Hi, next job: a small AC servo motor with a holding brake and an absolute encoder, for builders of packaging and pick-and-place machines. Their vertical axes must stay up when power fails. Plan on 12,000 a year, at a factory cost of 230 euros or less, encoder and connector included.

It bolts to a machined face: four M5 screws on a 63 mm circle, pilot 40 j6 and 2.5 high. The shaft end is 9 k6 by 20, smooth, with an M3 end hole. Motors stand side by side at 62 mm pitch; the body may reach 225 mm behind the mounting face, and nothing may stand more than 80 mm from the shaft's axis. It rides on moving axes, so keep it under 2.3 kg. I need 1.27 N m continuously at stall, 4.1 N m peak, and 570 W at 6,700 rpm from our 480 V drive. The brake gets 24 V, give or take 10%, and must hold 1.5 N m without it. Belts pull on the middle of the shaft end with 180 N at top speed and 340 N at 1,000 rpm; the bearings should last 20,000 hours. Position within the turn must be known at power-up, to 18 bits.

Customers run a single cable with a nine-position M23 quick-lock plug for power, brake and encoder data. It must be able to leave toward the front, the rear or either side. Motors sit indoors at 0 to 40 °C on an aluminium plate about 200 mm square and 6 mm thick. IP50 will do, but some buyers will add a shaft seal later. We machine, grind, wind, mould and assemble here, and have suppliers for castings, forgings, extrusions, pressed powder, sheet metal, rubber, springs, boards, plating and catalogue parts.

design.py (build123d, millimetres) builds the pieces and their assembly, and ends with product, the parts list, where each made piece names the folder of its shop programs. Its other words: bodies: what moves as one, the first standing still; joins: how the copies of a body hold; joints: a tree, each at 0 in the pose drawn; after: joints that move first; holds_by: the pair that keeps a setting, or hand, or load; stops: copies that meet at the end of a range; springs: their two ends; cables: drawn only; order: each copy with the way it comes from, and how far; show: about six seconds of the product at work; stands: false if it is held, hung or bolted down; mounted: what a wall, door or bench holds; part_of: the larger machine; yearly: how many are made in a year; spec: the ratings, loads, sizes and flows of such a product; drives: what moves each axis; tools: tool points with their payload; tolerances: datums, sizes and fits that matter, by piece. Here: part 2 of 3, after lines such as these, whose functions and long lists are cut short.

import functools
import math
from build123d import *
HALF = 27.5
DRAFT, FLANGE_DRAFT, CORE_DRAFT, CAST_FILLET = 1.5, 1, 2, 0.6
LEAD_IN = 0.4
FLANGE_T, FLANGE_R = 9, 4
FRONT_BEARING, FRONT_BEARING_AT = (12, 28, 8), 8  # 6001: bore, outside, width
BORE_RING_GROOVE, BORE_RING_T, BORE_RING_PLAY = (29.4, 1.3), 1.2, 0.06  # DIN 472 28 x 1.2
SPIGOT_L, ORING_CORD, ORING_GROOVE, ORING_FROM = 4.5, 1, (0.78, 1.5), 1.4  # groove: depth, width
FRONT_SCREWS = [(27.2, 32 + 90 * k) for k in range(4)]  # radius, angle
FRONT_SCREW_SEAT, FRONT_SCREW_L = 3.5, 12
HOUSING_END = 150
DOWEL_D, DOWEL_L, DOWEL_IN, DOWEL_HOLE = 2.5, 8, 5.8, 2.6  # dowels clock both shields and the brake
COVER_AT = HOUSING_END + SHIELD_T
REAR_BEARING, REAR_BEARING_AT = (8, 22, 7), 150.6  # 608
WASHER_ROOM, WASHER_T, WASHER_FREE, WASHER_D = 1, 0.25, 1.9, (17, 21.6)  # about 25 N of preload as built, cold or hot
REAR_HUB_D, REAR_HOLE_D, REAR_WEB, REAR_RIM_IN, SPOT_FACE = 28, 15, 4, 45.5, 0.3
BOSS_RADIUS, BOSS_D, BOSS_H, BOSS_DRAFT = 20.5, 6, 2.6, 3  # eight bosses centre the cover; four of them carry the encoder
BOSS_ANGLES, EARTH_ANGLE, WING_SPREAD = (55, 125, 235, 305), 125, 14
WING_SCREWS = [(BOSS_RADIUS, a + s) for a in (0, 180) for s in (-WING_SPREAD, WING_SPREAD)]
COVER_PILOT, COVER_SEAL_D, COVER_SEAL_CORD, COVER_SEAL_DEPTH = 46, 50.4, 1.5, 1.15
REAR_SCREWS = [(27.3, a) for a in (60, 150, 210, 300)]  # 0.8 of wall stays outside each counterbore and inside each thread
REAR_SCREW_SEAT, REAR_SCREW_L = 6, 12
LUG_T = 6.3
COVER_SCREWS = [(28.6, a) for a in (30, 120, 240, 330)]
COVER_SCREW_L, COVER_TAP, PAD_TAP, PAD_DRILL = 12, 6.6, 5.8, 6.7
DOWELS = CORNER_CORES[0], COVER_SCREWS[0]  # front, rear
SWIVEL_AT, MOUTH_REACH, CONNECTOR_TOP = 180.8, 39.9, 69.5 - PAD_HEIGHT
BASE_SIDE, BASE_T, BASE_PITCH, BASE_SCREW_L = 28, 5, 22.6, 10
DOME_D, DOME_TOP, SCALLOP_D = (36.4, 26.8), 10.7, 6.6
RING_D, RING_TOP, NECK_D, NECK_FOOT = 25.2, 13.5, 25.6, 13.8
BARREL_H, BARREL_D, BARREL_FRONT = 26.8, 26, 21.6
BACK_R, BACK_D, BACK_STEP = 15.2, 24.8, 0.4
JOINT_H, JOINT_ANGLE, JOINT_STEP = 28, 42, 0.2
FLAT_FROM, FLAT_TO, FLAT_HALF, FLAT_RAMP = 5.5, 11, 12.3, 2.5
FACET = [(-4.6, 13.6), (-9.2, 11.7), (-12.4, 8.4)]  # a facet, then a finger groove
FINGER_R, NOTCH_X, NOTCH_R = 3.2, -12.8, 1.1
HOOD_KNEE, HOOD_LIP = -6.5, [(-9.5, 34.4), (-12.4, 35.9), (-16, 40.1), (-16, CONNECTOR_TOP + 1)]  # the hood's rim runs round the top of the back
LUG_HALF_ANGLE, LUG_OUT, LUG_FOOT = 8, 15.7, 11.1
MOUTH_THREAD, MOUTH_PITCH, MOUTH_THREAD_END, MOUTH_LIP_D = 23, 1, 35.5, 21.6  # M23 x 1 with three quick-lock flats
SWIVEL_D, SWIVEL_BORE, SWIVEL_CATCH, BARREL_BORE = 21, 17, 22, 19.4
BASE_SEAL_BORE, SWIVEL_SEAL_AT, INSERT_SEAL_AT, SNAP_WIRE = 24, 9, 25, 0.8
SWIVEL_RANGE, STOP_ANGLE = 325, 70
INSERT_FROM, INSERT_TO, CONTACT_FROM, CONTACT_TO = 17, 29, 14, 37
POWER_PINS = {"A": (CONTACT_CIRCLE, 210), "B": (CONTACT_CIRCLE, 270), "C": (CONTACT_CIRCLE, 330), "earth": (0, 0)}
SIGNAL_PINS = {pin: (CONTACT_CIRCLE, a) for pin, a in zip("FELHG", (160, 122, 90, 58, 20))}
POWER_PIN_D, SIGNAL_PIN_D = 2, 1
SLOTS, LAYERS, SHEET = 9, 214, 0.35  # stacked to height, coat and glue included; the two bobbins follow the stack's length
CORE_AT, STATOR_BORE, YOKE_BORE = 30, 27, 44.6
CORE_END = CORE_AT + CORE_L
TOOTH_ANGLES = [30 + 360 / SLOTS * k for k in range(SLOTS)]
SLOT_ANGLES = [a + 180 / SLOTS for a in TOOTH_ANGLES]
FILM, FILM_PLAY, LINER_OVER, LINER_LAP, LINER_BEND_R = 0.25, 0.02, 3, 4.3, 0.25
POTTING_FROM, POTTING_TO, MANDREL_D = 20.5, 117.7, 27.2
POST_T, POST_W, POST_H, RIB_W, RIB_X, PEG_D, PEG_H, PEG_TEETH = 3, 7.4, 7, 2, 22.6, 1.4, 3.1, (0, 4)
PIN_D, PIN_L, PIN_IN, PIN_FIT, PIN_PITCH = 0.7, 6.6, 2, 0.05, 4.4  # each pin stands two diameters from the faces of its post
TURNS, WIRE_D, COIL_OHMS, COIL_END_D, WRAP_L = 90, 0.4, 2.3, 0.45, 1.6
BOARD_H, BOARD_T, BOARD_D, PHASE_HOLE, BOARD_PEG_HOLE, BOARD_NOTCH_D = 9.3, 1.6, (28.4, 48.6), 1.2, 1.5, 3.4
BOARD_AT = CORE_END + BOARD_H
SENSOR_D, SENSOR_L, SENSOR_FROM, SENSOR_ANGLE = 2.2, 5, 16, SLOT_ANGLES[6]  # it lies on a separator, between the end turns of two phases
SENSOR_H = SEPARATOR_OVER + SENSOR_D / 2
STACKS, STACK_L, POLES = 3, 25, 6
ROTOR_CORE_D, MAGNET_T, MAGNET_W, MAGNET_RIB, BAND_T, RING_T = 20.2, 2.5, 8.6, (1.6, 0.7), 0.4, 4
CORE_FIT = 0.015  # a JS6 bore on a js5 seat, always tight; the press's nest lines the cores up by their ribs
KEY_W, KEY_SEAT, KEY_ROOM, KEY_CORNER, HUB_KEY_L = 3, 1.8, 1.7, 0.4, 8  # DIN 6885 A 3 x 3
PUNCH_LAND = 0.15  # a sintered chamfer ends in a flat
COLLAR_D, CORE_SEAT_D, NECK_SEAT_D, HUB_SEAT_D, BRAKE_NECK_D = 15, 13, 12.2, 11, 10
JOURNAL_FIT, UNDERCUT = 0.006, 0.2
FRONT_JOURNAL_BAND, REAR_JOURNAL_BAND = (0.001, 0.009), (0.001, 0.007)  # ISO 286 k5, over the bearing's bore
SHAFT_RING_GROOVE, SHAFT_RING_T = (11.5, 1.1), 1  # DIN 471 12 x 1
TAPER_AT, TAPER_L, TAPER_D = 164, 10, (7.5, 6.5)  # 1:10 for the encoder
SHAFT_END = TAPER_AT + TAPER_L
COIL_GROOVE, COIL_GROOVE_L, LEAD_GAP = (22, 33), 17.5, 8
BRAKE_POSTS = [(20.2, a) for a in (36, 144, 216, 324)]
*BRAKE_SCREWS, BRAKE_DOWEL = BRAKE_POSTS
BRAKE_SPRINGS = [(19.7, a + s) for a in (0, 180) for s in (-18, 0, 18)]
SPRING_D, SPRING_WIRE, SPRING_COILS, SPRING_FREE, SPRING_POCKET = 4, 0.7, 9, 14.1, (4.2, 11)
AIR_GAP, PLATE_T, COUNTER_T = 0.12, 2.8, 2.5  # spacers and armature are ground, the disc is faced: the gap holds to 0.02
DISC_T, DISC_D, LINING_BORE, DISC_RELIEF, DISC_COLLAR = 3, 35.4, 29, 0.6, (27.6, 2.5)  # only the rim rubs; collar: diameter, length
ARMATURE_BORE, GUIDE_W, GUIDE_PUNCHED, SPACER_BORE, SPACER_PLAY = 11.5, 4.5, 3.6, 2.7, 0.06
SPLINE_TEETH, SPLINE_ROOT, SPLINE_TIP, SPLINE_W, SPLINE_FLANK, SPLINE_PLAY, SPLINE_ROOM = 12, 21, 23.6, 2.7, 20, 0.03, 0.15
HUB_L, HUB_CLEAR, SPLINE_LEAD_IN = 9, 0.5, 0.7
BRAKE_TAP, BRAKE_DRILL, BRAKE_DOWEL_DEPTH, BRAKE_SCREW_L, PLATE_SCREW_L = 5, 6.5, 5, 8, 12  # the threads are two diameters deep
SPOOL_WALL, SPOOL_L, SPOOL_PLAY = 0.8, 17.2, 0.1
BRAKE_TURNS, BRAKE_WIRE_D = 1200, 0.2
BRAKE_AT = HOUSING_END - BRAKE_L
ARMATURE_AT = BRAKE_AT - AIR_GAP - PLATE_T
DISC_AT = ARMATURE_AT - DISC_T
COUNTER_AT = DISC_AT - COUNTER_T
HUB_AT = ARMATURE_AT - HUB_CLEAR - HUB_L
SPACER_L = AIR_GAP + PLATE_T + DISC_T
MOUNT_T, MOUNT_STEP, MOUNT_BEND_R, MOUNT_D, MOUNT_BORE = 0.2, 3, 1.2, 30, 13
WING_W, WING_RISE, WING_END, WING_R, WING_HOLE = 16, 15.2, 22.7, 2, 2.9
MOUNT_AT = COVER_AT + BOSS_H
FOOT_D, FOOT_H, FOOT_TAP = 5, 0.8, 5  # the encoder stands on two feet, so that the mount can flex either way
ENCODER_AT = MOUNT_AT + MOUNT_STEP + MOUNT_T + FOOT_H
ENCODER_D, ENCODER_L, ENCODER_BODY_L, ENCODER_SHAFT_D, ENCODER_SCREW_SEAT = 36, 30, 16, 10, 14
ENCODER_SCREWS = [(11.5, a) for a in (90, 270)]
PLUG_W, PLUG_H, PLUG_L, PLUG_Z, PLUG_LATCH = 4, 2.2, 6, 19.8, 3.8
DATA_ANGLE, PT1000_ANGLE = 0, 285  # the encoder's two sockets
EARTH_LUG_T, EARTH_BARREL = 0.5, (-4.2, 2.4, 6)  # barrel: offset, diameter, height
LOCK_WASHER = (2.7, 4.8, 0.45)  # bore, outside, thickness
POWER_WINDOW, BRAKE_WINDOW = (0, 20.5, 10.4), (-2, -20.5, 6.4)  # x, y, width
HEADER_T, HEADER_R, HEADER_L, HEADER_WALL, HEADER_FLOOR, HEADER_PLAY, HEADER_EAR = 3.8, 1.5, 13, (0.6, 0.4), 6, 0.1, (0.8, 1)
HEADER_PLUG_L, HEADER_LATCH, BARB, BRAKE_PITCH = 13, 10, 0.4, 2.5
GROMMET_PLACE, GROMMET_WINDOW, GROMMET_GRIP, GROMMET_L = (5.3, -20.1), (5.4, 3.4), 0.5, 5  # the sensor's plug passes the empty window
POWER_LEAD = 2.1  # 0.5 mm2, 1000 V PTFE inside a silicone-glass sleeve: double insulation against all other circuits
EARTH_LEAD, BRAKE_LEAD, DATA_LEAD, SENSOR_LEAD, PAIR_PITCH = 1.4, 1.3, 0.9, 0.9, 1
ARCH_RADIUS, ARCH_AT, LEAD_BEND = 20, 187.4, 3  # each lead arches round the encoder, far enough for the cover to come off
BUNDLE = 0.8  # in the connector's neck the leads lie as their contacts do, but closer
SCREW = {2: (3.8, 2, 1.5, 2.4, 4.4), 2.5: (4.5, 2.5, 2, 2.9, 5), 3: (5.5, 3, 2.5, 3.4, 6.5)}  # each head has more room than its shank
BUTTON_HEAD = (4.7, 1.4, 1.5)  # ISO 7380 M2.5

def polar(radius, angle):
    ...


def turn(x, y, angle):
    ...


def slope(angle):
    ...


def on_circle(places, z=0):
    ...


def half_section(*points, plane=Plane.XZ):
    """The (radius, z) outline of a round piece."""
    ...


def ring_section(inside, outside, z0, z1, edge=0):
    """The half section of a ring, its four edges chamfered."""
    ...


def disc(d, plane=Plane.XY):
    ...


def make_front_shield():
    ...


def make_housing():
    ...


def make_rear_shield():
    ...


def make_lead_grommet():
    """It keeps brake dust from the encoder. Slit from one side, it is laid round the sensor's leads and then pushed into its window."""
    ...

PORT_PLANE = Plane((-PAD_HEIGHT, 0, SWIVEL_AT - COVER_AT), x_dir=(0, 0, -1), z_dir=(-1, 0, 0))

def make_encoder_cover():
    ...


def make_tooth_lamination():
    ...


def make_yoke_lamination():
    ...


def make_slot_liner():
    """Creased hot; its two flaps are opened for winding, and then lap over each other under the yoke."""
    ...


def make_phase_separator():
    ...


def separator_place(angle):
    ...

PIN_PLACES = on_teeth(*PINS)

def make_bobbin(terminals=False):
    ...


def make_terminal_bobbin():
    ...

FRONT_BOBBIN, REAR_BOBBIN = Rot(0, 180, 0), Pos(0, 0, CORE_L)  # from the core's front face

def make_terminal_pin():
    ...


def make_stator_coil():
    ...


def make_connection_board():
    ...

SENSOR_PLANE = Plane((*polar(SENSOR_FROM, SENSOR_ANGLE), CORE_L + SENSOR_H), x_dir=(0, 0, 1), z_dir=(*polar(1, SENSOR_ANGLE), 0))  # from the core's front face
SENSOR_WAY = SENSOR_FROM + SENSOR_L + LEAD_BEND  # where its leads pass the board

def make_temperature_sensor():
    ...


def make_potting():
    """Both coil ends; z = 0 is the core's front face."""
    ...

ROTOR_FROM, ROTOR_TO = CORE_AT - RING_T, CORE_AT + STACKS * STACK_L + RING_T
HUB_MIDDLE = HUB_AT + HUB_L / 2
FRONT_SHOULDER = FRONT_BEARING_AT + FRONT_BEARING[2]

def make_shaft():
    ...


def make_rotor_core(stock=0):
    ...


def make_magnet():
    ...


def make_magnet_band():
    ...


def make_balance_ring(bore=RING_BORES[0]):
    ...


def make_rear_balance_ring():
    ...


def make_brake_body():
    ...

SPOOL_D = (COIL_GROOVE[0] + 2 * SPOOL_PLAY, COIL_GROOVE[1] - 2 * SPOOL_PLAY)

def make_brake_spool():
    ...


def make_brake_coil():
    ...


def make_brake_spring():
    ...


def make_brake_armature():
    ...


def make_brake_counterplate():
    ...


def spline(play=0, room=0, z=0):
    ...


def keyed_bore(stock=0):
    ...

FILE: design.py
def make_brake_hub(stock=0):
    land, step = SPLINE_TIP / 2 - PUNCH_LAND, HUB_L - SPLINE_LEAD_IN
    with BuildPart() as hub:
        extrude(spline(), HUB_L)
        revolve(half_section((SPLINE_ROOT / 2 + 0.1, HUB_L), (land, step), (land + 1, step), (land + 1, HUB_L)), Axis.Z, mode=Mode.SUBTRACT)
        extrude(keyed_bore(stock), HUB_L, mode=Mode.SUBTRACT)
    return hub.part


def friction_blank(stock):
    """A rim that rubs, a relieved web, and a collar that lengthens the spline and leads the hub in."""
    (collar, length), front, back, web = DISC_COLLAR, -stock, DISC_T + stock, DISC_T - DISC_RELIEF
    lean = lambda z: z * slope(DRAFT)
    with BuildPart() as blank:
        revolve(half_section((0, SPLINE_LEAD_IN - length), (SPLINE_ROOT / 2, SPLINE_LEAD_IN - length), (SPLINE_TIP / 2 + 2 * SPLINE_ROOM, -length),
                             (collar / 2 - lean(length), -length), (collar / 2 + lean(front), front), (DISC_D / 2 - lean(front), front), (DISC_D / 2 - lean(back), back),
                             (LINING_BORE / 2 + stock, back), (LINING_BORE / 2 - DISC_RELIEF, web), (0, web)), Axis.Z)
    return blank.part


def make_friction_disc():
    with BuildPart() as friction:
        add(friction_blank(0))
        extrude(spline(SPLINE_PLAY, SPLINE_ROOM), DISC_T, both=True, mode=Mode.SUBTRACT)
    return friction.part


def make_brake_spacer():
    with BuildPart() as spacer:
        revolve(ring_section(SPACER_BORE, GUIDE_W - SPACER_PLAY, 0, SPACER_L), Axis.Z)
    return spacer.part


# ---------------------------------------------------------------- encoder

MOUNT_TURN = 90  # in its own frame, the mount has its wings along y
MOUNT_HOLES, WING_HOLES = ([polar(r, a - MOUNT_TURN) for r, a in places] for places in (ENCODER_SCREWS, WING_SCREWS))


def make_encoder_mount():
    low, high, t = MOUNT_T / 2, MOUNT_STEP + MOUNT_T / 2, MOUNT_T
    with BuildPart() as mount:
        with BuildSketch(Plane.YZ):
            with BuildLine():
                FilletPolyline((-WING_END - 1, low), (-WING_RISE, low), (-WING_RISE, high), (WING_RISE, high), (WING_RISE, low), (WING_END + 1, low), radius=MOUNT_BEND_R + t / 2)
            trace(line_width=t)
        extrude(amount=MOUNT_D, both=True)
        extrude(mount_outline(0), MOUNT_STEP + t, mode=Mode.INTERSECT)
        Hole(MOUNT_BORE / 2)
        with Locations(*MOUNT_HOLES):
            Hole(SCREW[2][3] / 2)
        with Locations(*WING_HOLES):
            Hole(WING_HOLE / 2)
    return mount.part


def mount_outline(longer):
    with BuildSketch() as outline:
        with Locations((0, longer)):
            Circle(WING_END)
        Rectangle(WING_W, 2 * WING_END, align=(Align.CENTER, Align.MIN), mode=Mode.INTERSECT)
        fillet(outline.vertices().filter_by_position(Axis.Y, WING_RISE, 2 * WING_END), WING_R)
        mirror(about=Plane.XZ)
        Circle(MOUNT_D / 2)
    return outline.sketch


def make_encoder_body():
    r, hole, room = ENCODER_D / 2, ENCODER_SHAFT_D / 2 + 0.04, ENCODER_SCREW_SEAT - 2.5
    with BuildPart() as body:
        revolve(half_section((hole, 0), (r - 0.5, 0), (r, 0.5), (r, ENCODER_BODY_L), (r - 2, ENCODER_BODY_L), (r - 2, room), (hole, room)), Axis.Z)
        with BuildSketch(), Locations(*on_circle(ENCODER_SCREWS)):
            Circle(FOOT_D / 2)
        extrude(amount=-FOOT_H)
        with Locations(*on_circle(ENCODER_SCREWS, -FOOT_H)):
            Hole(2 / 2, FOOT_TAP)
    return body.part


def make_encoder_shaft():
    """Hollow shaft with the 1:10 taper and the code disc."""
    r, start, end = ENCODER_SHAFT_D / 2, 0, SHAFT_END + 1 - ENCODER_AT
    taper = lambda z: (TAPER_D[0] + (TAPER_D[1] - TAPER_D[0]) * (z + ENCODER_AT - TAPER_AT) / TAPER_L) / 2
    seat, hole = ENCODER_SCREW_SEAT, SCREW[3][3] / 2
    with BuildPart() as shaft:
        revolve(half_section((taper(start), start), (r, start), (r, seat - 1.5), (ENCODER_D / 2 - 4, seat - 1.5), (ENCODER_D / 2 - 4, seat - 0.5), (r, seat - 0.5), (r, seat),
                             (hole, seat), (hole, end), (taper(end), end)), Axis.Z)
    return shaft.part


def plug_outline(play):
    """Across the plug: a body with a key rib."""
    with BuildSketch(Plane.YZ.offset(ENCODER_D / 2)) as outline:
        with Locations((0, PLUG_Z)):
            Rectangle(PLUG_W + play, PLUG_H + play)
        with Locations((PLUG_W / 4, PLUG_Z + PLUG_H / 2)):
            Rectangle(1 + play, 1 + play)
    return outline.sketch


ENCODER_PORTS = [Rot(0, 0, a) for a in (DATA_ANGLE, PT1000_ANGLE)]


def make_encoder_board():
    top, low = ENCODER_BODY_L + BOARD_T, (Align.CENTER, Align.CENTER, Align.MIN)
    with BuildPart() as socket:
        with Locations((ENCODER_D / 2 - PLUG_L + 1.4, 0, top)):
            Box(PLUG_L - 0.8, PLUG_W + 2, PLUG_H + 2.6, align=low)
        extrude(plug_outline(0.05), -PLUG_L, mode=Mode.SUBTRACT)
        with Locations((ENCODER_D / 2 - PLUG_LATCH, 0, PLUG_Z)):  # windows for the plug's latches
            Box(1.6, PLUG_W + 3, 1.6, mode=Mode.SUBTRACT)
    with BuildPart() as board:
        revolve(ring_section(ENCODER_SHAFT_D + 2, ENCODER_D - 2.4, ENCODER_BODY_L, top), Axis.Z)
        with Locations((-11, 0, top)):  # the signal processor
            Box(7, 7, 1.2, align=low)
        with Locations((0, 11, top), (-6, -10, top)):  # line driver and supply
            Box(5, 4, 1.5, align=low)
        with Locations(*ENCODER_PORTS):
            add(socket.part)
    return board.part


def make_encoder_cap():
    r = ENCODER_D / 2
    with BuildPart() as cap:
        revolve(half_section((r - 1, ENCODER_BODY_L), (r, ENCODER_BODY_L), (r, ENCODER_L - 1), (r - 1, ENCODER_L), (3.5, ENCODER_L), (3.5, ENCODER_L - 1), (r - 1, ENCODER_L - 1)), Axis.Z)
        with Locations(*ENCODER_PORTS), Locations((r, 0, PLUG_Z)):
            Box(6, PLUG_W + 2.4, PLUG_H + 3.4, mode=Mode.SUBTRACT)
    return cap.part


def barbs(half, sheer, ramp, plane):
    """A catch on each side of a body 2 x half wide, from its sheer face to the end of its ramp."""
    return half_section((-half - BARB, sheer), (half + BARB, sheer), (half, ramp), (-half, ramp), plane=plane)


def make_encoder_plug():
    with BuildPart() as plug:
        extrude(plug_outline(0), -PLUG_L)
        extrude(barbs(PLUG_W / 2, 0.75, -0.75, Plane((ENCODER_D / 2 - PLUG_LATCH, 0, PLUG_Z), x_dir=(0, -1, 0), z_dir=(0, 0, 1))), 0.7, both=True)
    return plug.part


def header_pocket(width, play):
    """Across a plug: a flat body with a key groove."""
    wide, thick = width - 2 * HEADER_WALL[0], HEADER_T - 2 * HEADER_WALL[1]
    with BuildSketch(Plane.XY.offset(HEADER_FLOOR)) as outline:
        RectangleRounded(wide + play, thick + play, HEADER_R - HEADER_WALL[0])
        with Locations((wide / 6, thick / 2)):
            Rectangle(0.8 - play, 0.8 - play, mode=Mode.SUBTRACT)
    return outline.sketch


def make_header_socket(width):
    """A panel socket: its ears lie before the web, and its catches snap out behind it."""
    ear, flange = HEADER_EAR
    with BuildPart() as socket:
        with BuildSketch(Plane.XY.offset(-flange)):
            RectangleRounded(width, HEADER_T, HEADER_R)
        extrude(amount=flange + HEADER_L)
        chamfer(socket.faces().sort_by(Axis.Z)[-1].edges(), 0.2)
        Box(width + 2 * ear, HEADER_T / 2, flange, align=(Align.CENTER, Align.CENTER, Align.MAX))
        extrude(barbs(width / 2, REAR_WEB + 0.05, HEADER_FLOOR, Plane.XZ), 0.4, both=True)
        extrude(header_pocket(width, 0.05), HEADER_L, mode=Mode.SUBTRACT)
        with Locations((0, 0, HEADER_LATCH)):
            Box(width, 1.2, 1.6, mode=Mode.SUBTRACT)
    return socket.part


def make_header_plug(width):
    with BuildPart() as plug:
        extrude(header_pocket(width, 0), HEADER_PLUG_L)
        extrude(barbs(width / 2 - HEADER_WALL[0], HEADER_LATCH + 0.75, HEADER_LATCH - 0.75, Plane.XZ), 0.5, both=True)
    return plug.part


def make_earth_lug():
    offset, d, high = EARTH_BARREL
    with BuildPart() as lug:
        with BuildSketch():
            Circle(2.4)
            Rectangle(d, -offset, align=(Align.CENTER, Align.MAX))
            Circle(2.7 / 2, mode=Mode.SUBTRACT)
        extrude(amount=EARTH_LUG_T)
        extrude(disc(d, Plane((0, offset, 0))), high)
    return lug.part


# ---------------------------------------------------------------- connector (a bought M23 rotatable angled socket)

def make_connector_base():
    with BuildPart() as base:
        with BuildSketch(Plane.XZ):
            with BuildLine():
                foot, top = (DOME_D[0] / 2, BASE_T), (DOME_D[1] / 2, DOME_TOP)
                Polyline(top, (0, DOME_TOP), (0, 0), (BASE_SIDE, 0), (BASE_SIDE, BASE_T), foot)
                SagittaArc(foot, top, 0.3)
            make_face()
        revolve(axis=Axis.Z)
        with BuildSketch():
            RectangleRounded(BASE_SIDE, BASE_SIDE, (BASE_SIDE - BASE_PITCH) / 2)
        extrude(amount=DOME_TOP, mode=Mode.INTERSECT)
        with Locations((0, 0, DOME_TOP)), GridLocations(BASE_PITCH, BASE_PITCH, 2, 2):
            CounterBoreHole(3.2 / 2, SCALLOP_D / 2, DOME_TOP - BASE_T)
        revolve(half_section((0, DOME_TOP), (RING_D / 2, DOME_TOP), (RING_D / 2, RING_TOP - 0.3), (RING_D / 2 - 0.3, RING_TOP), (0, RING_TOP)), Axis.Z)
        # the block that ends the swivel's travel
        half = (360 - SWIVEL_RANGE) / 2 - LUG_HALF_ANGLE
        revolve(half_section((RING_D / 2 - 1, DOME_TOP - 1), (RING_D / 2 + 1.2, DOME_TOP - 1), (RING_D / 2 + 1.2, RING_TOP - 0.3), (RING_D / 2 - 1, RING_TOP - 0.3),
                             plane=Plane.XZ.rotated((0, 0, STOP_ANGLE - half))), Axis.Z, 2 * half)
        # bore, the swivel's retaining shoulder and the base seal's groove
        revolve(half_section((0, 0), (SWIVEL_CATCH / 2 + 0.1, 0), (SWIVEL_CATCH / 2 + 0.1, BASE_T - 1), (SWIVEL_D / 2, BASE_T - 1), (SWIVEL_D / 2, RING_TOP), (0, RING_TOP)), Axis.Z, mode=Mode.SUBTRACT)
        revolve(ring_section(BASE_SEAL_BORE, BASE_SEAL_BORE + 2 * ORING_GROOVE[1], 0, ORING_GROOVE[0]), Axis.Z, mode=Mode.SUBTRACT)
    return base.part


MOUTH_PLANE = Plane((0, 0, BARREL_H), x_dir=(0, 1, 0), z_dir=(1, 0, 0))


def elbow_skin(inset):
    """The elbow's round body: it swells toward its back and ends on a cylinder about the swivel."""
    back_r, length = (CONNECTOR_TOP - NECK_FOOT) / 2, BARREL_FRONT + BACK_R
    axis = Plane((BARREL_FRONT, 0, BARREL_H), x_dir=(0, 1, 0), z_dir=(-length, 0, NECK_FOOT + back_r - BARREL_H))
    with BuildPart() as skin:
        with Locations(axis.offset(-1)):
            Cone(BARREL_D / 2 - inset, back_r - inset, length + 2, align=(Align.CENTER, Align.CENTER, Align.MIN))
        with BuildSketch():
            Circle(BACK_R - BACK_STEP)
            Rectangle(BARREL_FRONT, 2 * BACK_R, align=(Align.MIN, Align.CENTER))
        extrude(amount=CONNECTOR_TOP + 1, mode=Mode.INTERSECT)
    return skin.part


def hood_side():
    """Seen from the side: all that lies ahead of the slanted joint."""
    height = lambda x: JOINT_H - x * slope(JOINT_ANGLE)
    return half_section(*HOOD_LIP[::-1], (HOOD_KNEE, height(HOOD_KNEE)), (MOUTH_REACH, height(MOUTH_REACH)), (MOUTH_REACH, CONNECTOR_TOP + 1))


def finger_grips():
    with BuildSketch() as grips:
        with BuildLine():
            a, b, c = FACET
            Polyline(c, (c[0] - 4, c[1] + 2), (c[0] - 4, BACK_R + 1), (a[0], BACK_R + 1), a, b)
            RadiusArc(b, c, FINGER_R)
        make_face()
        mirror(about=Plane.XZ)
    return grips.sketch


def hood_notch():
    return disc(2 * NOTCH_R, Plane((NOTCH_X, 0, CONNECTOR_TOP - 0.7), z_dir=(0, 1, 0)))


def elbow_room():
    with BuildPart() as room:
        extrude(disc(BARREL_BORE, MOUTH_PLANE.offset(-6)), MOUTH_REACH)
        extrude(disc(SWIVEL_BORE), BARREL_H + 4)
    return room.part


def make_connector_elbow():
    with BuildPart() as elbow:
        add(elbow_skin(0))
        extrude(hood_side(), BACK_R + 1, both=True, mode=Mode.INTERSECT)
        with BuildSketch():  # spanner flats
            Polygon((FLAT_FROM, FLAT_HALF), (FLAT_TO, FLAT_HALF), (FLAT_TO + 2 * FLAT_RAMP, FLAT_HALF + 2), (FLAT_FROM - 2 * FLAT_RAMP, FLAT_HALF + 2), align=None)
            mirror(about=Plane.XZ)
        extrude(amount=CONNECTOR_TOP + 1, mode=Mode.SUBTRACT)
        extrude(hood_notch(), BACK_R, both=True, mode=Mode.SUBTRACT)
        add(elbow_room(), mode=Mode.SUBTRACT)
    return elbow.part


def make_connector_back():
    with BuildPart() as back:
        add(elbow_skin(JOINT_STEP))
        with BuildPart():  # the raised panel on the back
            extrude(disc(BACK_D, MOUTH_PLANE.offset(-5)), -BACK_R)
            extrude(disc(2 * BACK_R), CONNECTOR_TOP, mode=Mode.INTERSECT)
        extrude(disc(NECK_D, Plane.XY.offset(NECK_FOOT)), BARREL_H - NECK_FOOT)
        extrude(hood_side(), BACK_R + 1, both=True, mode=Mode.SUBTRACT)
        extrude(finger_grips(), CONNECTOR_TOP + 1, mode=Mode.SUBTRACT)
        extrude(hood_notch(), BACK_R, both=True, mode=Mode.SUBTRACT)
        # the stop lug reaches down over the base's ring
        inner, root = RING_D / 2 + 0.3, NECK_FOOT + 0.1
        revolve(half_section((inner, LUG_FOOT), (LUG_OUT, LUG_FOOT), (LUG_OUT, root + 1), (BACK_R - 0.3, root + 3), (inner - 1.3, root + 3), (inner - 1.3, root), (inner, root),
                             plane=Plane.XZ.rotated((0, 0, 180 - LUG_HALF_ANGLE))), Axis.Z, 2 * LUG_HALF_ANGLE)
        # the swivel's spigot, with grooves for its seal and its snap ring
        r, (depth, width), tip = SWIVEL_D / 2 - 0.03, ORING_GROOVE, BASE_T - 3.5
        revolve(half_section((0, tip), (r - LEAD_IN, tip), (r, tip + LEAD_IN), (r, RING_TOP), (r + 1.2, RING_TOP), (r + 1.2, NECK_FOOT), (0, NECK_FOOT)), Axis.Z)
        revolve(ring_section(2 * (r - depth), 2 * r + 1, SWIVEL_SEAL_AT - width / 2, SWIVEL_SEAL_AT + width / 2), Axis.Z, mode=Mode.SUBTRACT)
        revolve(ring_section(2 * (r - SNAP_WIRE), 2 * r + 1, BASE_T - 1.05 - SNAP_WIRE, BASE_T - 1), Axis.Z, mode=Mode.SUBTRACT)
        add(elbow_room(), mode=Mode.SUBTRACT)
    return back.part


def make_connector_mouth():
    crest, root, lip, bore = MOUTH_THREAD / 2, MOUTH_THREAD / 2 - 0.55, MOUTH_LIP_D / 2, BARREL_BORE / 2
    turns = int((MOUTH_THREAD_END - BARREL_FRONT - 1) / MOUTH_PITCH)
    ridges = [(r, MOUTH_THREAD_END - MOUTH_PITCH * (k + f)) for k in range(turns) for r, f in ((root, 0.1), (crest, 0.45), (crest, 0.55), (root, 0.9))]
    with BuildPart() as mouth:
        revolve(half_section((bore, BARREL_FRONT), (bore, MOUTH_REACH - 0.4), (bore + 0.4, MOUTH_REACH), (lip - 0.3, MOUTH_REACH), (lip, MOUTH_REACH - 0.3),
                             (lip, MOUTH_THREAD_END), *ridges, (root, BARREL_FRONT)), Axis.Z)
        with Locations((0, 0, MOUTH_REACH)), PolarLocations(root + 1.05, 3, 135):
            Box(2, MOUTH_THREAD, 2 * (MOUTH_REACH - BARREL_FRONT), mode=Mode.SUBTRACT)
    return mouth.part


def make_contact_insert():
    depth, width = ORING_GROOVE
    with BuildPart() as insert:
        extrude(disc(BARREL_BORE, Plane.XY.offset(INSERT_FROM)), INSERT_TO - INSERT_FROM)
        revolve(ring_section(BARREL_BORE - 2 * depth, BARREL_BORE + 1, INSERT_SEAL_AT - width / 2, INSERT_SEAL_AT + width / 2), Axis.Z, mode=Mode.SUBTRACT)
        for pins, d in ((POWER_PINS, POWER_PIN_D), (SIGNAL_PINS, SIGNAL_PIN_D)):
            with Locations(*on_circle(pins.values(), INSERT_TO)):
                Hole((d + 0.8) / 2, INSERT_TO - INSERT_FROM)
    return insert.part


def make_contact(d):
    with BuildPart() as contact:
        revolve(half_section((0, CONTACT_FROM), (d / 2 + 0.4, CONTACT_FROM), (d / 2 + 0.4, INSERT_TO), (d / 2, INSERT_TO), (d / 2, CONTACT_TO - d / 2), (d / 5, CONTACT_TO), (0, CONTACT_TO)), Axis.Z)
    return contact.part


def make_snap_ring():
    with BuildPart() as ring:
        revolve(ring_section(SWIVEL_D - SNAP_WIRE, SWIVEL_D + SNAP_WIRE, -SNAP_WIRE, 0), Axis.Z, 335)
    return ring.part


# ---------------------------------------------------------------- standard parts

@functools.cache
def make_screw(d, length):
    head, high, key = SCREW[d][:3]
    with BuildPart() as screw:
        revolve(half_section((0, -length), (d * 0.38, -length), (d / 2, d * 0.12 - length), (d / 2, 0), (head / 2, 0), (head / 2, high * 0.9), (head * 0.455, high), (0, high)), Axis.Z)
        with BuildSketch(Plane.XY.offset(high)):
            RegularPolygon(key / 2, 6, major_radius=False)
        extrude(amount=-high * 0.55, mode=Mode.SUBTRACT)
    return screw.part


def make_button_screw(d, length):
    head, high, key = BUTTON_HEAD
    with BuildPart() as screw:
        with BuildSketch(Plane.XZ):
            with BuildLine():
                rim, crown = (head / 2, high / 5), (key * 0.7, high)
                Polyline(crown, (0, high), (0, -length), (d * 0.38, -length), (d / 2, d * 0.12 - length), (d / 2, 0), (head / 2, 0), rim)
                SagittaArc(rim, crown, -0.15)
            make_face()
        revolve(axis=Axis.Z)
        with BuildSketch(Plane.XY.offset(high)):
            RegularPolygon(key / 2, 6, major_radius=False)
        extrude(amount=-high * 0.6, mode=Mode.SUBTRACT)
    return screw.part

def make_inner_ring(bore, outside, width):
    with BuildPart() as ring:
        revolve(ring_section(bore, bore + 0.32 * (outside - bore), 0, width), Axis.Z)
        chamfer(ring.edges().filter_by(GeomType.CIRCLE).group_by(SortBy.RADIUS)[0], 0.3)
    return ring.part


def make_outer_ring(bore, outside, width):
    with BuildPart() as ring:
        revolve(ring_section(bore + 0.32 * (outside - bore) + 0.6, outside, 0, width), Axis.Z)
        chamfer(ring.edges().filter_by(GeomType.CIRCLE).group_by(SortBy.RADIUS)[-1], 0.3)
    return ring.part


def make_circlip(inside, outside, thickness, lug_radius, lug_d, gap):
    with BuildPart() as clip:
        with BuildSketch():
            Circle(outside / 2)
            Circle(inside / 2, mode=Mode.SUBTRACT)
            Rectangle(outside, gap, align=(Align.MIN, Align.CENTER), mode=Mode.SUBTRACT)
            with Locations(*[(lug_radius, side * (gap + lug_d) / 2) for side in (-1, 1)]):
                Circle(lug_d / 2)
                Circle(lug_d / 4, mode=Mode.SUBTRACT)
        extrude(amount=thickness)
    return clip.part


def make_wave_washer():
    """Three waves, drawn at its free height."""
    swing = (WASHER_FREE - WASHER_T) / 2
    with BuildPart() as washer:
        rims = [Edge.make_spline([Vector(*polar(d / 2, a), swing * polar(1, 3 * a)[0] - WASHER_T / 2) for a in range(0, 360, 15)], periodic=True) for d in WASHER_D]
        add(Solid.extrude(Face.make_surface_from_curves(*rims), (0, 0, WASHER_T)))
    return washer.part


def make_lock_washer():
    with BuildPart() as washer:
        revolve(ring_section(*LOCK_WASHER[:2], 0, LOCK_WASHER[2]), Axis.Z)
    return washer.part


def make_oring(bore, cord):
    with BuildPart() as ring:
        Torus((bore + cord) / 2, cord / 2)
    return ring.part


def make_dowel():
    r = (DOWEL_D + JOURNAL_FIT) / 2  # m6
    with BuildPart() as dowel:
        revolve(half_section((0, 0), (r - 0.25, 0), (r, 0.25), (r, DOWEL_L - 0.25), (r - 0.25, DOWEL_L), (0, DOWEL_L)), Axis.Z)
    return dowel.part


def make_key(length):
    with BuildPart() as key:
        with BuildSketch(Plane.YZ):
            SlotOverall(length, KEY_W, rotation=90)
        extrude(amount=KEY_W)
    return key.part


# ---------------------------------------------------------------- places

MOTOR = Pos(0, 0, HALF) * Rot(90, 0, 0)
SOCKET = MOTOR * Pos(0, 0, COVER_AT) * PORT_PLANE.location
MOUTH = SOCKET * MOUTH_PLANE.location
HEAD_FORWARD = Rot(180, 0, 0)
FRONT_ORING, REAR_ORING, SWIVEL_ORING, INSERT_ORING = 47, 48.5, 19.5, 17.5  # bores
ORING_MIDDLE = ORING_FROM + ORING_GROOVE[1] / 2


def at(station, radius=0, angle=0):
    return MOTOR * Rot(0, 0, angle) * Pos(radius, 0, station)


def spot(x, y, z, frame=MOTOR):
    return [round(v, 3) for v in (frame * Pos(x, y, z)).position]


def way(x, y, z, frame=MOTOR):
    return [round(b - a, 3) for a, b in zip(spot(0, 0, 0, frame), spot(x, y, z, frame))]


if __name__ == "__main__":
    tooth, yoke, coil, separator = make_tooth_lamination(), make_yoke_lamination(), make_stator_coil(), make_phase_separator()
    liner, pin, core, magnet = make_slot_liner(), make_terminal_pin(), make_rotor_core(), make_magnet()
    spring, spacer, plate_screw, plug = make_brake_spring(), make_brake_spacer(), make_button_screw(2.5, PLATE_SCREW_L), make_encoder_plug()
    power_contact, signal_contact = make_contact(POWER_PIN_D), make_contact(SIGNAL_PIN_D)
    assembly = Compound(children=[
        at(0) * make_front_shield(),  # Front shield-1
        at(FLANGE_T) * make_housing(),  # Housing-1
        at(HOUSING_END) * make_rear_shield(),  # Rear shield-1
        at(HOUSING_END) * Pos(*GROMMET_PLACE) * make_lead_grommet(),  # Lead grommet-1
        at(COVER_AT) * make_encoder_cover(),  # Encoder cover-1
        *[at(z, *p) * make_dowel() for z, p in zip((FLANGE_T + DOWEL_IN - DOWEL_L, HOUSING_END - DOWEL_IN, HOUSING_END + REAR_WEB - DOWEL_L), (*DOWELS, BRAKE_DOWEL))],  # Dowel
        at(FLANGE_T + ORING_MIDDLE) * make_oring(FRONT_ORING, ORING_CORD),  # Front O-ring-1
        at(HOUSING_END - ORING_MIDDLE) * make_oring(REAR_ORING, ORING_CORD),  # Rear O-ring-1
        at(COVER_AT + COVER_SEAL_DEPTH / 2) * make_oring(COVER_PILOT, COVER_SEAL_CORD),  # Cover seal-1
        *[at(FRONT_SCREW_SEAT, *p) * HEAD_FORWARD * make_screw(3, FRONT_SCREW_L) for p in FRONT_SCREWS],  # Front screw
        *[at(HOUSING_END + REAR_SCREW_SEAT, *p) * make_screw(2.5, REAR_SCREW_L) for p in REAR_SCREWS],  # Rear screw
        *[at(COVER_AT + LUG_T, *p) * make_screw(3, COVER_SCREW_L) for p in COVER_SCREWS],  # Cover screw
        *[at(CORE_AT + k * SHEET) * tooth for k in range(LAYERS)],  # Tooth lamination
        *[at(CORE_AT + k * SHEET) * yoke for k in range(LAYERS)],  # Yoke lamination
        at(CORE_AT) * FRONT_BOBBIN * make_bobbin(),  # Bobbin-1
        at(CORE_AT) * REAR_BOBBIN * make_terminal_bobbin(),  # Terminal bobbin-1
        *[at(CORE_END + POST_H - PIN_IN) * Pos(*p) * pin for p in PIN_PLACES],  # Terminal pin
        *[at(CORE_AT - LINER_OVER, 0, a) * liner for a in SLOT_ANGLES],  # Slot liner
        *[at(CORE_AT, 0, a) * coil for a in TOOTH_ANGLES],  # Stator coil
        *[at(CORE_AT) * separator_place(a) * separator for a in SLOT_ANGLES],  # Phase separator
        at(BOARD_AT) * make_connection_board(),  # Connection board-1
        at(CORE_AT) * SENSOR_PLANE.location * make_temperature_sensor(),  # Temperature sensor-1
        at(CORE_AT) * make_potting(),  # Potting-1
        at(0) * make_shaft(),  # Shaft-1
        *[at(CORE_AT + k * STACK_L) * core for k in range(STACKS)],  # Rotor core
        *[at(CORE_AT + k * STACK_L + 0.05, 0, 360 / POLES * n) * magnet for k in range(STACKS) for n in range(POLES)],  # Magnet
        at(ROTOR_FROM) * make_balance_ring(),  # Balance ring-1
        at(ROTOR_TO - RING_T) * make_rear_balance_ring(),  # Rear balance ring-1
        at(CORE_AT) * make_magnet_band(),  # Magnet band-1
        at(FRONT_BEARING_AT) * make_inner_ring(*FRONT_BEARING),  # Front bearing inner ring-1
        at(FRONT_BEARING_AT) * make_outer_ring(*FRONT_BEARING),  # Front bearing outer ring-1
        at(FRONT_SHOULDER) * make_circlip(24.4, BORE_RING_GROOVE[0], BORE_RING_T, 10.9, 3.6, 5),  # Bore circlip-1
        at(FRONT_BEARING_AT - SHAFT_RING_T) * make_circlip(SHAFT_RING_GROOVE[0], 14.6, SHAFT_RING_T, 7.2, 3, 1),  # Shaft circlip-1
        at(REAR_BEARING_AT) * make_inner_ring(*REAR_BEARING),  # Rear bearing inner ring-1
        at(REAR_BEARING_AT) * make_outer_ring(*REAR_BEARING),  # Rear bearing outer ring-1
        at(REAR_BEARING_AT + REAR_BEARING[2] + WASHER_ROOM / 2) * make_wave_washer(),  # Wave washer-1
        at(HUB_MIDDLE, HUB_SEAT_D / 2 - KEY_SEAT) * make_key(HUB_KEY_L),  # Hub key-1
        at(HUB_AT) * make_brake_hub(),  # Brake hub-1
        at(BRAKE_AT) * make_brake_body(),  # Brake body-1
        at(BRAKE_AT + COIL_GROOVE_L - SPOOL_L) * make_brake_spool(),  # Brake spool-1
        at(BRAKE_AT + COIL_GROOVE_L - SPOOL_L) * make_brake_coil(),  # Brake coil-1
        *[at(BRAKE_AT - AIR_GAP, *p) * spring for p in BRAKE_SPRINGS],  # Brake spring
        at(ARMATURE_AT) * make_brake_armature(),  # Brake armature-1
        at(DISC_AT) * make_friction_disc(),  # Friction disc-1
        at(COUNTER_AT) * make_brake_counterplate(),  # Brake counterplate-1
        *[at(DISC_AT, *p) * spacer for p in BRAKE_POSTS],  # Brake spacer
        *[at(COUNTER_AT, *p) * HEAD_FORWARD * plate_screw for p in BRAKE_POSTS],  # Counterplate screw
        *[at(HOUSING_END + REAR_WEB - SPOT_FACE, *p) * make_screw(2.5, BRAKE_SCREW_L) for p in BRAKE_SCREWS],  # Brake screw
        at(HOUSING_END) * Pos(*POWER_WINDOW[:2]) * make_header_socket(POWER_WINDOW[2]),  # Power socket-1
        at(HOUSING_END) * Pos(*POWER_WINDOW[:2]) * make_header_plug(POWER_WINDOW[2]),  # Power plug-1
        at(HOUSING_END) * Pos(*BRAKE_WINDOW[:2]) * make_header_socket(BRAKE_WINDOW[2]),  # Brake socket-1
        at(HOUSING_END) * Pos(*BRAKE_WINDOW[:2]) * make_header_plug(BRAKE_WINDOW[2]),  # Brake plug-1
        at(MOUNT_AT, 0, MOUNT_TURN) * make_encoder_mount(),  # Encoder mount-1
        *[at(MOUNT_AT + MOUNT_STEP, *p) * HEAD_FORWARD * make_screw(2, 4) for p in ENCODER_SCREWS],  # Mount screw
        *[at(MOUNT_AT + MOUNT_T, *p) * make_screw(2.5, 5) for p in WING_SCREWS],  # Wing screw
        at(ENCODER_AT) * make_encoder_body(),  # Encoder body-1
        at(ENCODER_AT) * make_encoder_shaft(),  # Encoder shaft-1
        at(ENCODER_AT) * make_encoder_board(),  # Encoder board-1
        at(ENCODER_AT) * make_encoder_cap(),  # Encoder cap-1
        *[at(ENCODER_AT) * port * plug for port in ENCODER_PORTS],  # Encoder plug
        at(ENCODER_AT + ENCODER_SCREW_SEAT) * make_screw(3, 12),  # Encoder screw-1
        at(MOUNT_AT, BOSS_RADIUS, EARTH_ANGLE) * make_earth_lug(),  # Earth lug-1
        at(MOUNT_AT + EARTH_LUG_T, BOSS_RADIUS, EARTH_ANGLE) * make_lock_washer(),  # Lock washer-1
        at(MOUNT_AT + EARTH_LUG_T + LOCK_WASHER[2], BOSS_RADIUS, EARTH_ANGLE) * make_screw(2.5, 6),  # Earth screw-1
        SOCKET * make_connector_base(),  # Connector base-1
        SOCKET * Pos(0, 0, ORING_GROOVE[0] / 2) * make_oring(BASE_SEAL_BORE, ORING_CORD),  # Base seal-1
        *[SOCKET * Pos(x * BASE_PITCH / 2, y * BASE_PITCH / 2, BASE_T) * make_screw(3, BASE_SCREW_L) for x in (-1, 1) for y in (-1, 1)],  # Base screw
        SOCKET * make_connector_back(),  # Connector back-1
        SOCKET * make_connector_elbow(),  # Connector elbow-1
        SOCKET * Pos(0, 0, SWIVEL_SEAL_AT) * make_oring(SWIVEL_ORING, ORING_CORD),  # Swivel seal-1
        SOCKET * Pos(0, 0, BASE_T - 1.02) * make_snap_ring(),  # Swivel snap ring-1
        MOUTH * make_connector_mouth(),  # Connector mouth-1
        MOUTH * make_contact_insert(),  # Contact insert-1
        MOUTH * Pos(0, 0, INSERT_SEAL_AT) * make_oring(INSERT_ORING, ORING_CORD),  # Insert seal-1
        *[MOUTH * Pos(p) * power_contact for p in on_circle(POWER_PINS.values())],  # Power contact
        *[MOUTH * Pos(p) * signal_contact for p in on_circle(SIGNAL_PINS.values())],  # Signal contact
    ])


def copies(piece, count):
    return [f"{piece}-{k + 1}" for k in range(count)]


def made(name, material, finish, **more):
    return {name: {"folder": name.lower().replace(" ", "_"), "material": material, "finish": finish, **more}}


def bought(name, what, finish=None, **more):
    return {name: {"bought": what, **({"finish": finish} if finish else {}), **more}}


def tapped(d, places, depth, along=(0, 0, -1)):
    pitch = {2: 0.4, 2.5: 0.45, 3: 0.5}[d]
    return [{"male": False, "d": d, "pitch": pitch, "from": list(p), "to": [v + depth * a for v, a in zip(p, along)]} for p in places]


def journal(bearing, station, band):
    bore, outside, width = bearing
    return {"at": [(bore + JOURNAL_FIT) / 2, 0, station + width / 2], "size": [round(limit - JOURNAL_FIT, 3) for limit in band]}


def lead(d, colour, *points):
    return {"d": d, "finish": f"{colour} plastic", "through": [list(p) for p in points]}


def in_motor(x, y, z, heading=(0, 0, 1)):
    return "frame", spot(x, y, z), way(*heading)


def to_contact(y, pin):
    """Down the encoder's side, out through the cover's port in its contact's row, up the neck, where it twists as the socket swivels, and round the elbow."""
    across, high = polar(*{**POWER_PINS, **SIGNAL_PINS}[pin])
    x, row = -math.sqrt(ARCH_RADIUS ** 2 - y ** 2), BUNDLE * (1 - high)
    return (in_motor(x, y, ARCH_AT, (0, 0, -1)), in_motor(x - ARCH_AT + SWIVEL_AT, y, SWIVEL_AT - row, (-1, 0, 0)),
            ("swivel", spot(row, BUNDLE * across, BARREL_H + high - 7, SOCKET), way(0, 0, 1, SOCKET)), ("swivel", spot(across, high, CONTACT_FROM, MOUTH), way(0, 0, 1, MOUTH)))


def arch(start, y, bend):
    """Rearward beside the encoder from the point start, and over to the port, which it enters at y."""
    first, last = math.degrees(math.atan2(start[1], start[0])) % 360, 180 - math.degrees(math.asin(y / ARCH_RADIUS))
    side = math.copysign(1, last - first)
    sweep = side * math.degrees(bend / ARCH_RADIUS)
    crown = [in_motor(*polar(ARCH_RADIUS, a), ARCH_AT + bend, (*polar(side, a + 90), 0)) for a in (first + sweep, last - sweep)]
    return in_motor(*polar(ARCH_RADIUS, first), ARCH_AT), *crown


SOCKET_FOOT, PLUG_TOP = HOUSING_END - HEADER_EAR[1], HOUSING_END + HEADER_FLOOR + HEADER_PLUG_L


def phase_leads(pad, pin, y, bend, colour):
    """From the board past the brake to the socket; from the plug to the connector."""
    x, row = pad[0], POWER_WINDOW[1]
    return (lead(POWER_LEAD, colour, in_motor(*pad, BOARD_AT + BOARD_T), in_motor(*pad, POTTING_TO), in_motor(x, row + 2.5, BRAKE_AT + 3), in_motor(x, row, SOCKET_FOOT)),
            lead(POWER_LEAD, colour, in_motor(x, row, PLUG_TOP), *arch((x, row), y, bend), *to_contact(y, pin)))


def brake_leads(side, pin, y, bend, colour):
    """From the coil to the socket; from the plug to the connector."""
    x, row = BRAKE_WINDOW[0] + side * BRAKE_PITCH / 2, BRAKE_WINDOW[1]
    start = -math.sqrt((SPOOL_D[1] / 2 - 0.2) ** 2 - x ** 2)
    return (lead(BRAKE_LEAD, colour, in_motor(x, start, BRAKE_AT + 4, (0, -1, 0)), in_motor(x, row - 1, BRAKE_AT + 10), in_motor(x, row, SOCKET_FOOT)),
            lead(BRAKE_LEAD, colour, in_motor(x, row, PLUG_TOP), *arch((x, row), y, bend), *to_contact(y, pin)))


def data_lead(side, pin, y, colour):
    """From the plug across the encoder's cap to the port."""
    edge, across, plug, behind = ENCODER_D / 2, side * PAIR_PITCH / 2, ENCODER_AT + PLUG_Z, ENCODER_AT + ENCODER_L + LEAD_BEND
    return lead(DATA_LEAD, colour, in_motor(edge, across, plug, (1, 0, 0)), in_motor(edge + LEAD_BEND, across, plug + LEAD_BEND), in_motor(edge + LEAD_BEND, across, behind - LEAD_BEND),
                in_motor(edge, across, behind, (-1, 0, 0)), in_motor(LEAD_BEND - ARCH_RADIUS, y, behind, (-1, 0, 0)), in_motor(-ARCH_RADIUS, y, behind - LEAD_BEND, (0, 0, -1)),
                *to_contact(y, pin))


def sensor_lead(side):
    """Round the board's rim, along the brake's flat, and through the grommet to a plug of its own on the encoder."""
    across, plug, at_coils = side * PAIR_PITCH / 2, ENCODER_AT + PLUG_Z, CORE_END + SENSOR_H
    x, y = GROMMET_PLACE[0] + across, GROMMET_PLACE[1]
    return lead(SENSOR_LEAD, "white", in_motor(*turn(SENSOR_FROM + SENSOR_L, across, SENSOR_ANGLE), at_coils, (*polar(1, SENSOR_ANGLE), 0)),
                in_motor(*turn(SENSOR_WAY, across, SENSOR_ANGLE), at_coils + LEAD_BEND), in_motor(*turn(SENSOR_WAY, across, SENSOR_ANGLE), POTTING_TO),
                in_motor(x, y, SOCKET_FOOT), in_motor(x, y, HOUSING_END + GROMMET_L + 1), in_motor(*turn(ENCODER_D / 2 + LEAD_BEND, across, PT1000_ANGLE), plug - LEAD_BEND),
                in_motor(*turn(ENCODER_D / 2, across, PT1000_ANGLE), plug, (*polar(-1, PT1000_ANGLE), 0)))


def earth_lead(y, bend):
    barrel = turn(BOSS_RADIUS, EARTH_BARREL[0], EARTH_ANGLE)
    return lead(EARTH_LEAD, "green", in_motor(*barrel, MOUNT_AT + EARTH_BARREL[2]), *arch(barrel, y, bend), *to_contact(y, "earth"))


ENCODER = "absolute encoder 36 mm, 18 bit single-turn, Hiperface DSL, 7-12 V 0.15 A, tapered hollow shaft"
ANGLED_SOCKET = "M23 rotatable angled socket, 9 positions, 630 V 20 A"
TEETH, YOKES = copies("Tooth lamination", LAYERS), copies("Yoke lamination", LAYERS)
LINERS, COILS, SEPARATORS = copies("Slot liner", SLOTS), copies("Stator coil", SLOTS), copies("Phase separator", SLOTS)
BOBBINS, TERMINALS = ["Bobbin-1", "Terminal bobbin-1"], copies("Terminal pin", len(PIN_PLACES))
CORES, MAGNETS, RINGS = copies("Rotor core", STACKS), copies("Magnet", STACKS * POLES), ["Balance ring-1", "Rear balance ring-1"]
SPRINGS, SPACERS = copies("Brake spring", len(BRAKE_SPRINGS)), copies("Brake spacer", len(BRAKE_POSTS))
ELBOW = ["Connector back-1", "Connector elbow-1", "Connector mouth-1", "Contact insert-1", "Insert seal-1", "Swivel seal-1", "Swivel snap ring-1",
         *copies("Power contact", len(POWER_PINS)), *copies("Signal contact", len(SIGNAL_PINS))]
FRONT, REAR, SIDE = way(0, 0, -1), way(0, 0, 1), way(-1, 0, 0)


def put(names, source=None, travel=None, **more):
    return {"put": [names] if isinstance(names, str) else list(names), **({"from": source, "travel": travel} if source else {}), **more}


product = {
    "name": "AC servo motor, 63 mm frame, with brake and encoder",
    "yearly": 12000,
    "pieces": {
        **made("Front shield", "aluminium A380", "black paint"),
        **made("Housing", "aluminium 6063-T6", "black paint"),
        **made("Rear shield", "aluminium A380", "black paint"),
        **made("Encoder cover", "aluminium A380", "black paint"),
        **made("Lead grommet", "silicone", "red rubber"),
        # both laminations are insulated, and bonded into stacks
        **made("Tooth lamination", "electrical steel M270-35A", "steel"),
        **made("Yoke lamination", "electrical steel M270-35A", "steel"),
        **made("Bobbin", "PPS-GF40", "#d8cfb4 plastic"),
        **made("Terminal bobbin", "PPS-GF40", "#d8cfb4 plastic"),
        **made("Slot liner", "PET", "white plastic", flexible=True),  # aramid-faced polyester film, class F
        **made("Phase separator", "PET", "white plastic"),  # the same film
        **made("Connection board", "FR4", "green plastic"),
        **made("Shaft", "steel C45", "steel"),
        **made("Rotor core", "sintered steel", "steel"),  # soft-magnetic phosphorus iron, yield 220 MPa
        **made("Balance ring", "brass C360", "brass"),
        **made("Rear balance ring", "brass C360", "brass"),
        **made("Brake hub", "sintered steel", "steel"),
        **made("Brake body", "sintered steel", "steel"),  # soft-magnetic phosphorus iron
        **made("Brake spool", "PPS-GF40", "#d8cfb4 plastic"),
        **made("Brake spring", "spring steel", "steel"),
        **made("Brake armature", "steel DC01", "steel"),
        **made("Friction disc", "bakelite", "#5a4632 plastic"),  # holding-brake lining: phenolic with aramid and mineral filler, static friction 0.4 or more
        **made("Brake counterplate", "sintered steel", "steel"),
        **made("Brake spacer", "free-cutting steel 11SMnPb30", "steel"),
        **made("Encoder mount", "stainless spring steel 301", "stainless steel"),
        **bought("Stator coil", f"enamelled copper wire {WIRE_D} mm grade 2, class 200, {TURNS} turns, {COIL_OHMS} ohm", "copper", material="copper", grams=19.3),
        **bought("Terminal pin", f"knurled solder pin {PIN_D} x {PIN_L}, tinned", "tin", material="phosphor bronze"),
        **bought("Brake coil", f"enamelled copper wire {BRAKE_WIRE_D} mm grade 1, class 180, {BRAKE_TURNS} turns, 24 V 10 W winding", "copper", material="copper", grams=30),
        **bought("Potting", "epoxy potting resin for vacuum casting, class H", "clear", material="epoxy", grams=45),
        **bought("Temperature sensor", f"PT1000 winding sensor {SENSOR_D} x {SENSOR_L}, double sleeved for 4 kV", "black plastic", grams=0.04),
        **bought("Magnet", "NdFeB N48SH arc segment 25 x 8.6 x 2.5", "nickel", grams=4.3),
        **bought("Magnet band", "aramid banding cord, wet with epoxy resin", "#c9a93a fabric", material="aramid fabric", grams=3.5),
        **bought("Hub key", f"DIN 6885 A parallel key 3 x 3 x {HUB_KEY_L}", "steel", material="steel C45"),
        **bought("Front bearing inner ring", "BEARING 6001"),  # both bearings are 2Z/C3: shielded, greased for life, with clearance for their k5 seats
        **bought("Front bearing outer ring", "BEARING 6001"),
        **bought("Rear bearing inner ring", "BEARING 608"),
        **bought("Rear bearing outer ring", "BEARING 608"),
        **bought("Bore circlip", "DIN 472 circlip 28 x 1.2", "blackened steel", material="spring steel", flexible=True),
        **bought("Shaft circlip", "DIN 471 circlip 12 x 1", "blackened steel", material="spring steel", flexible=True),
        **bought("Wave washer", f"bearing preload wave washer 17 x 21.6 x 0.25, {WASHER_FREE} free", "steel", material="spring steel", flexible=True),
        **bought("Front O-ring", f"ORING {FRONT_ORING}x{ORING_CORD}", material="rubber FKM"),
        **bought("Rear O-ring", f"ORING {REAR_ORING}x{ORING_CORD}", material="rubber FKM"),
        **bought("Cover seal", f"ORING {COVER_PILOT}x{COVER_SEAL_CORD}", material="rubber FKM"),
        **bought("Base seal", f"ORING {BASE_SEAL_BORE}x{ORING_CORD}", material="rubber FKM"),
        # every screw but the earth's has a pre-applied locking patch on its thread
        **bought("Front screw", f"ISO4762 M3x{FRONT_SCREW_L}", "blackened steel"),
        **bought("Rear screw", f"ISO4762 M2.5x{REAR_SCREW_L}", "blackened steel"),
        **bought("Cover screw", f"ISO4762 M3x{COVER_SCREW_L}", "blackened steel"),
        **bought("Base screw", f"ISO4762 M3x{BASE_SCREW_L}", "blackened steel"),
        **bought("Counterplate screw", f"ISO7380 M2.5x{PLATE_SCREW_L}"),
        **bought("Brake screw", f"ISO4762 M2.5x{BRAKE_SCREW_L}"),
        **bought("Mount screw", "ISO4762 M2x4"),
        **bought("Wing screw", "ISO4762 M2.5x5"),
        **bought("Earth screw", "ISO4762 M2.5x6"),
        **bought("Lock washer", "serrated safety washer 2.7 x 4.8 x 0.45", "steel", material="spring steel"),
        **bought("Encoder screw", "ISO4762 M3x12"),
        **bought("Encoder body", ENCODER, "aluminium", grams=42, threads=tapped(2, on_circle(ENCODER_SCREWS, -FOOT_H), FOOT_TAP, (0, 0, 1))),
        **bought("Encoder shaft", ENCODER, "stainless steel", grams=9),
        **bought("Encoder board", ENCODER, "green plastic", grams=6),
        **bought("Encoder cap", ENCODER, "black plastic", grams=4),
        **bought("Encoder plug", "keyed and latched crimp plug, 2 poles, 50 V 2 A, to 125 C", "white plastic", material="PA6-GF30 V0", grams=0.1),
        **bought("Power socket", "keyed snap-in panel socket, 3 poles, 3 mm pitch, 600 V 8.5 A, to 125 C", "black plastic", material="PA6-GF30 V0", grams=0.8),
        **bought("Power plug", "keyed and latched crimp plug, 3 poles, 3 mm pitch, 600 V 8.5 A, to 125 C", "black plastic", material="PA6-GF30 V0", grams=0.7),
        **bought("Brake socket", "keyed snap-in panel socket, 2 poles, 2.5 mm pitch, 250 V 3 A, to 125 C", "white plastic", material="PA6-GF30 V0", grams=0.4),
        **bought("Brake plug", "keyed and latched crimp plug, 2 poles, 2.5 mm pitch, 250 V 3 A, to 125 C", "white plastic", material="PA6-GF30 V0", grams=0.3),
        **bought("Earth lug", "flag ring terminal M2.5, tinned copper, 0.5 mm2", "tin", material="copper"),
        **bought("Dowel", f"ISO2338 {DOWEL_D}x{DOWEL_L}"),
        **bought("Connector base", "M23 flange 28 x 28 for a rotatable angled socket", "black paint", material="zinc", grams=25),
        **bought("Connector back", ANGLED_SOCKET, "black paint", material="zinc", grams=44),
        **bought("Connector elbow", ANGLED_SOCKET, "black paint", material="zinc", grams=36),
        **bought("Connector mouth", ANGLED_SOCKET, "nickel", material="zinc", grams=11),
        **bought("Contact insert", ANGLED_SOCKET, "orange plastic", material="PA6", grams=4),
        **bought("Power contact", ANGLED_SOCKET, "gold", material="brass C360", grams=1),
        **bought("Signal contact", ANGLED_SOCKET, "gold", material="brass C360", grams=0.4),
        **bought("Swivel seal", ANGLED_SOCKET, "black rubber", material="rubber FKM"),
        **bought("Insert seal", ANGLED_SOCKET, "black rubber", material="rubber FKM"),
        **bought("Swivel snap ring", ANGLED_SOCKET, "steel", material="spring steel", flexible=True),
    },
    "bodies": {
        "frame": ["Housing-1"],
        # the friction disc also floats along its spline, by the air gap
        "rotor": ["Shaft-1", *CORES, *MAGNETS, *RINGS, "Magnet band-1", "Front bearing inner ring-1", "Rear bearing inner ring-1", "Shaft circlip-1",
                  "Hub key-1", "Brake hub-1", "Friction disc-1", "Encoder shaft-1", "Encoder screw-1"],
        "armature": ["Brake armature-1"],
        "swivel": ELBOW,
    },
    "joins": [
        *[[a, b, "glue"] for stack in (TEETH, YOKES) for a, b in zip(stack, stack[1:])],
        *[[a, b, "press"] for a, b in zip(TEETH, YOKES)],
        *[[a, "Housing-1", "press"] for a in (*YOKES, *copies("Dowel", 2))],
        ["Dowel-3", "Rear shield-1", "press"],
        *[[a, b, "linked"] for a in COILS for b in BOBBINS],
        *[[a, "Terminal bobbin-1", "press"] for a in TERMINALS],
        *[[a, b, "solder"] for k, a in enumerate(TERMINALS) for b in (COILS[k // 2], "Connection board-1")],
        *[[a, "Potting-1", "glue"] for a in (*BOBBINS, *LINERS, *SEPARATORS, "Temperature sensor-1", "Housing-1")],
        *[[a, "Shaft-1", "press"] for a in (*CORES, *RINGS, "Front bearing inner ring-1", "Rear bearing inner ring-1")],
        ["Brake hub-1", "Shaft-1", "glue"],  # retaining compound for 200 C, which also fills the key's play
        *[[a, CORES[k // POLES], "glue"] for k, a in enumerate(MAGNETS)],
        *[["Magnet band-1", a, "glue"] for a in RINGS],
        ["Brake coil-1", "Brake spool-1", "linked"],
        ["Brake spool-1", "Brake body-1", "glue"],
        *[[a, "Encoder board-1", "snap"] for a in copies("Encoder plug", 2)],
        *[[f"{circuit} socket-1", b, "snap"] for circuit in ("Power", "Brake") for b in ("Rear shield-1", f"{circuit} plug-1")],
        ["Lead grommet-1", "Rear shield-1", "press"],
    ],
    "tolerances": {
        "Shaft": {"features": [{"at": [(CORE_SEAT_D + CORE_FIT) / 2, 0, CORE_AT + STACK_L], "size": "js5", "ra": 0.4},
                               journal(FRONT_BEARING, FRONT_BEARING_AT, FRONT_JOURNAL_BAND), journal(REAR_BEARING, REAR_BEARING_AT, REAR_JOURNAL_BAND)]},
        "Rotor core": {"features": [{"at": [0, 0, STACK_L / 2], "size": "JS6", "ra": 0.4}]},
        "Rear shield": {"features": [{"at": [*polar(*BRAKE_DOWEL), REAR_WEB / 2], "size": "H6"}]},
    },
    "joints": [
        {"name": "shaft", "type": "hinge", "on": "frame", "moves": "rotor", "at": spot(0, 0, 0), "axis": FRONT, "after": {"brake": AIR_GAP}},
        # six springs press with 135 N and hold 1.7 N m; at 140 C and 21.6 V the coil gives 300 ampere-turns,
        # which pull 235 N across the new gap, and still lift the springs when wear has opened it to 0.23
        {"name": "brake", "type": "slide", "on": "frame", "moves": "armature", "at": spot(0, 0, ARMATURE_AT), "axis": REAR, "range": [0, AIR_GAP]},
        {"name": "swivel", "type": "hinge", "on": "frame", "moves": "swivel", "at": spot(0, 0, RING_TOP, SOCKET), "axis": SIDE,
         "range": [STOP_ANGLE - SWIVEL_RANGE / 2, STOP_ANGLE + SWIVEL_RANGE / 2], "holds_by": ["Swivel seal-1", "Connector base-1"]},
    ],
    "stops": [
        {"joint": "brake", "at": 0, "between": ["Brake armature-1", "Friction disc-1"]},
        {"joint": "brake", "at": AIR_GAP, "between": ["Brake armature-1", "Brake body-1"]},
        *[{"joint": "swivel", "at": STOP_ANGLE + side * SWIVEL_RANGE / 2, "between": ["Connector back-1", "Connector base-1"]} for side in (-1, 1)],
    ],
    "springs": [{"copy": name, "from": ["armature", spot(*polar(*p), BRAKE_AT - AIR_GAP)], "to": ["frame", spot(*polar(*p), BRAKE_AT + SPRING_POCKET[1])]}
                for name, p in zip(SPRINGS, BRAKE_SPRINGS)],
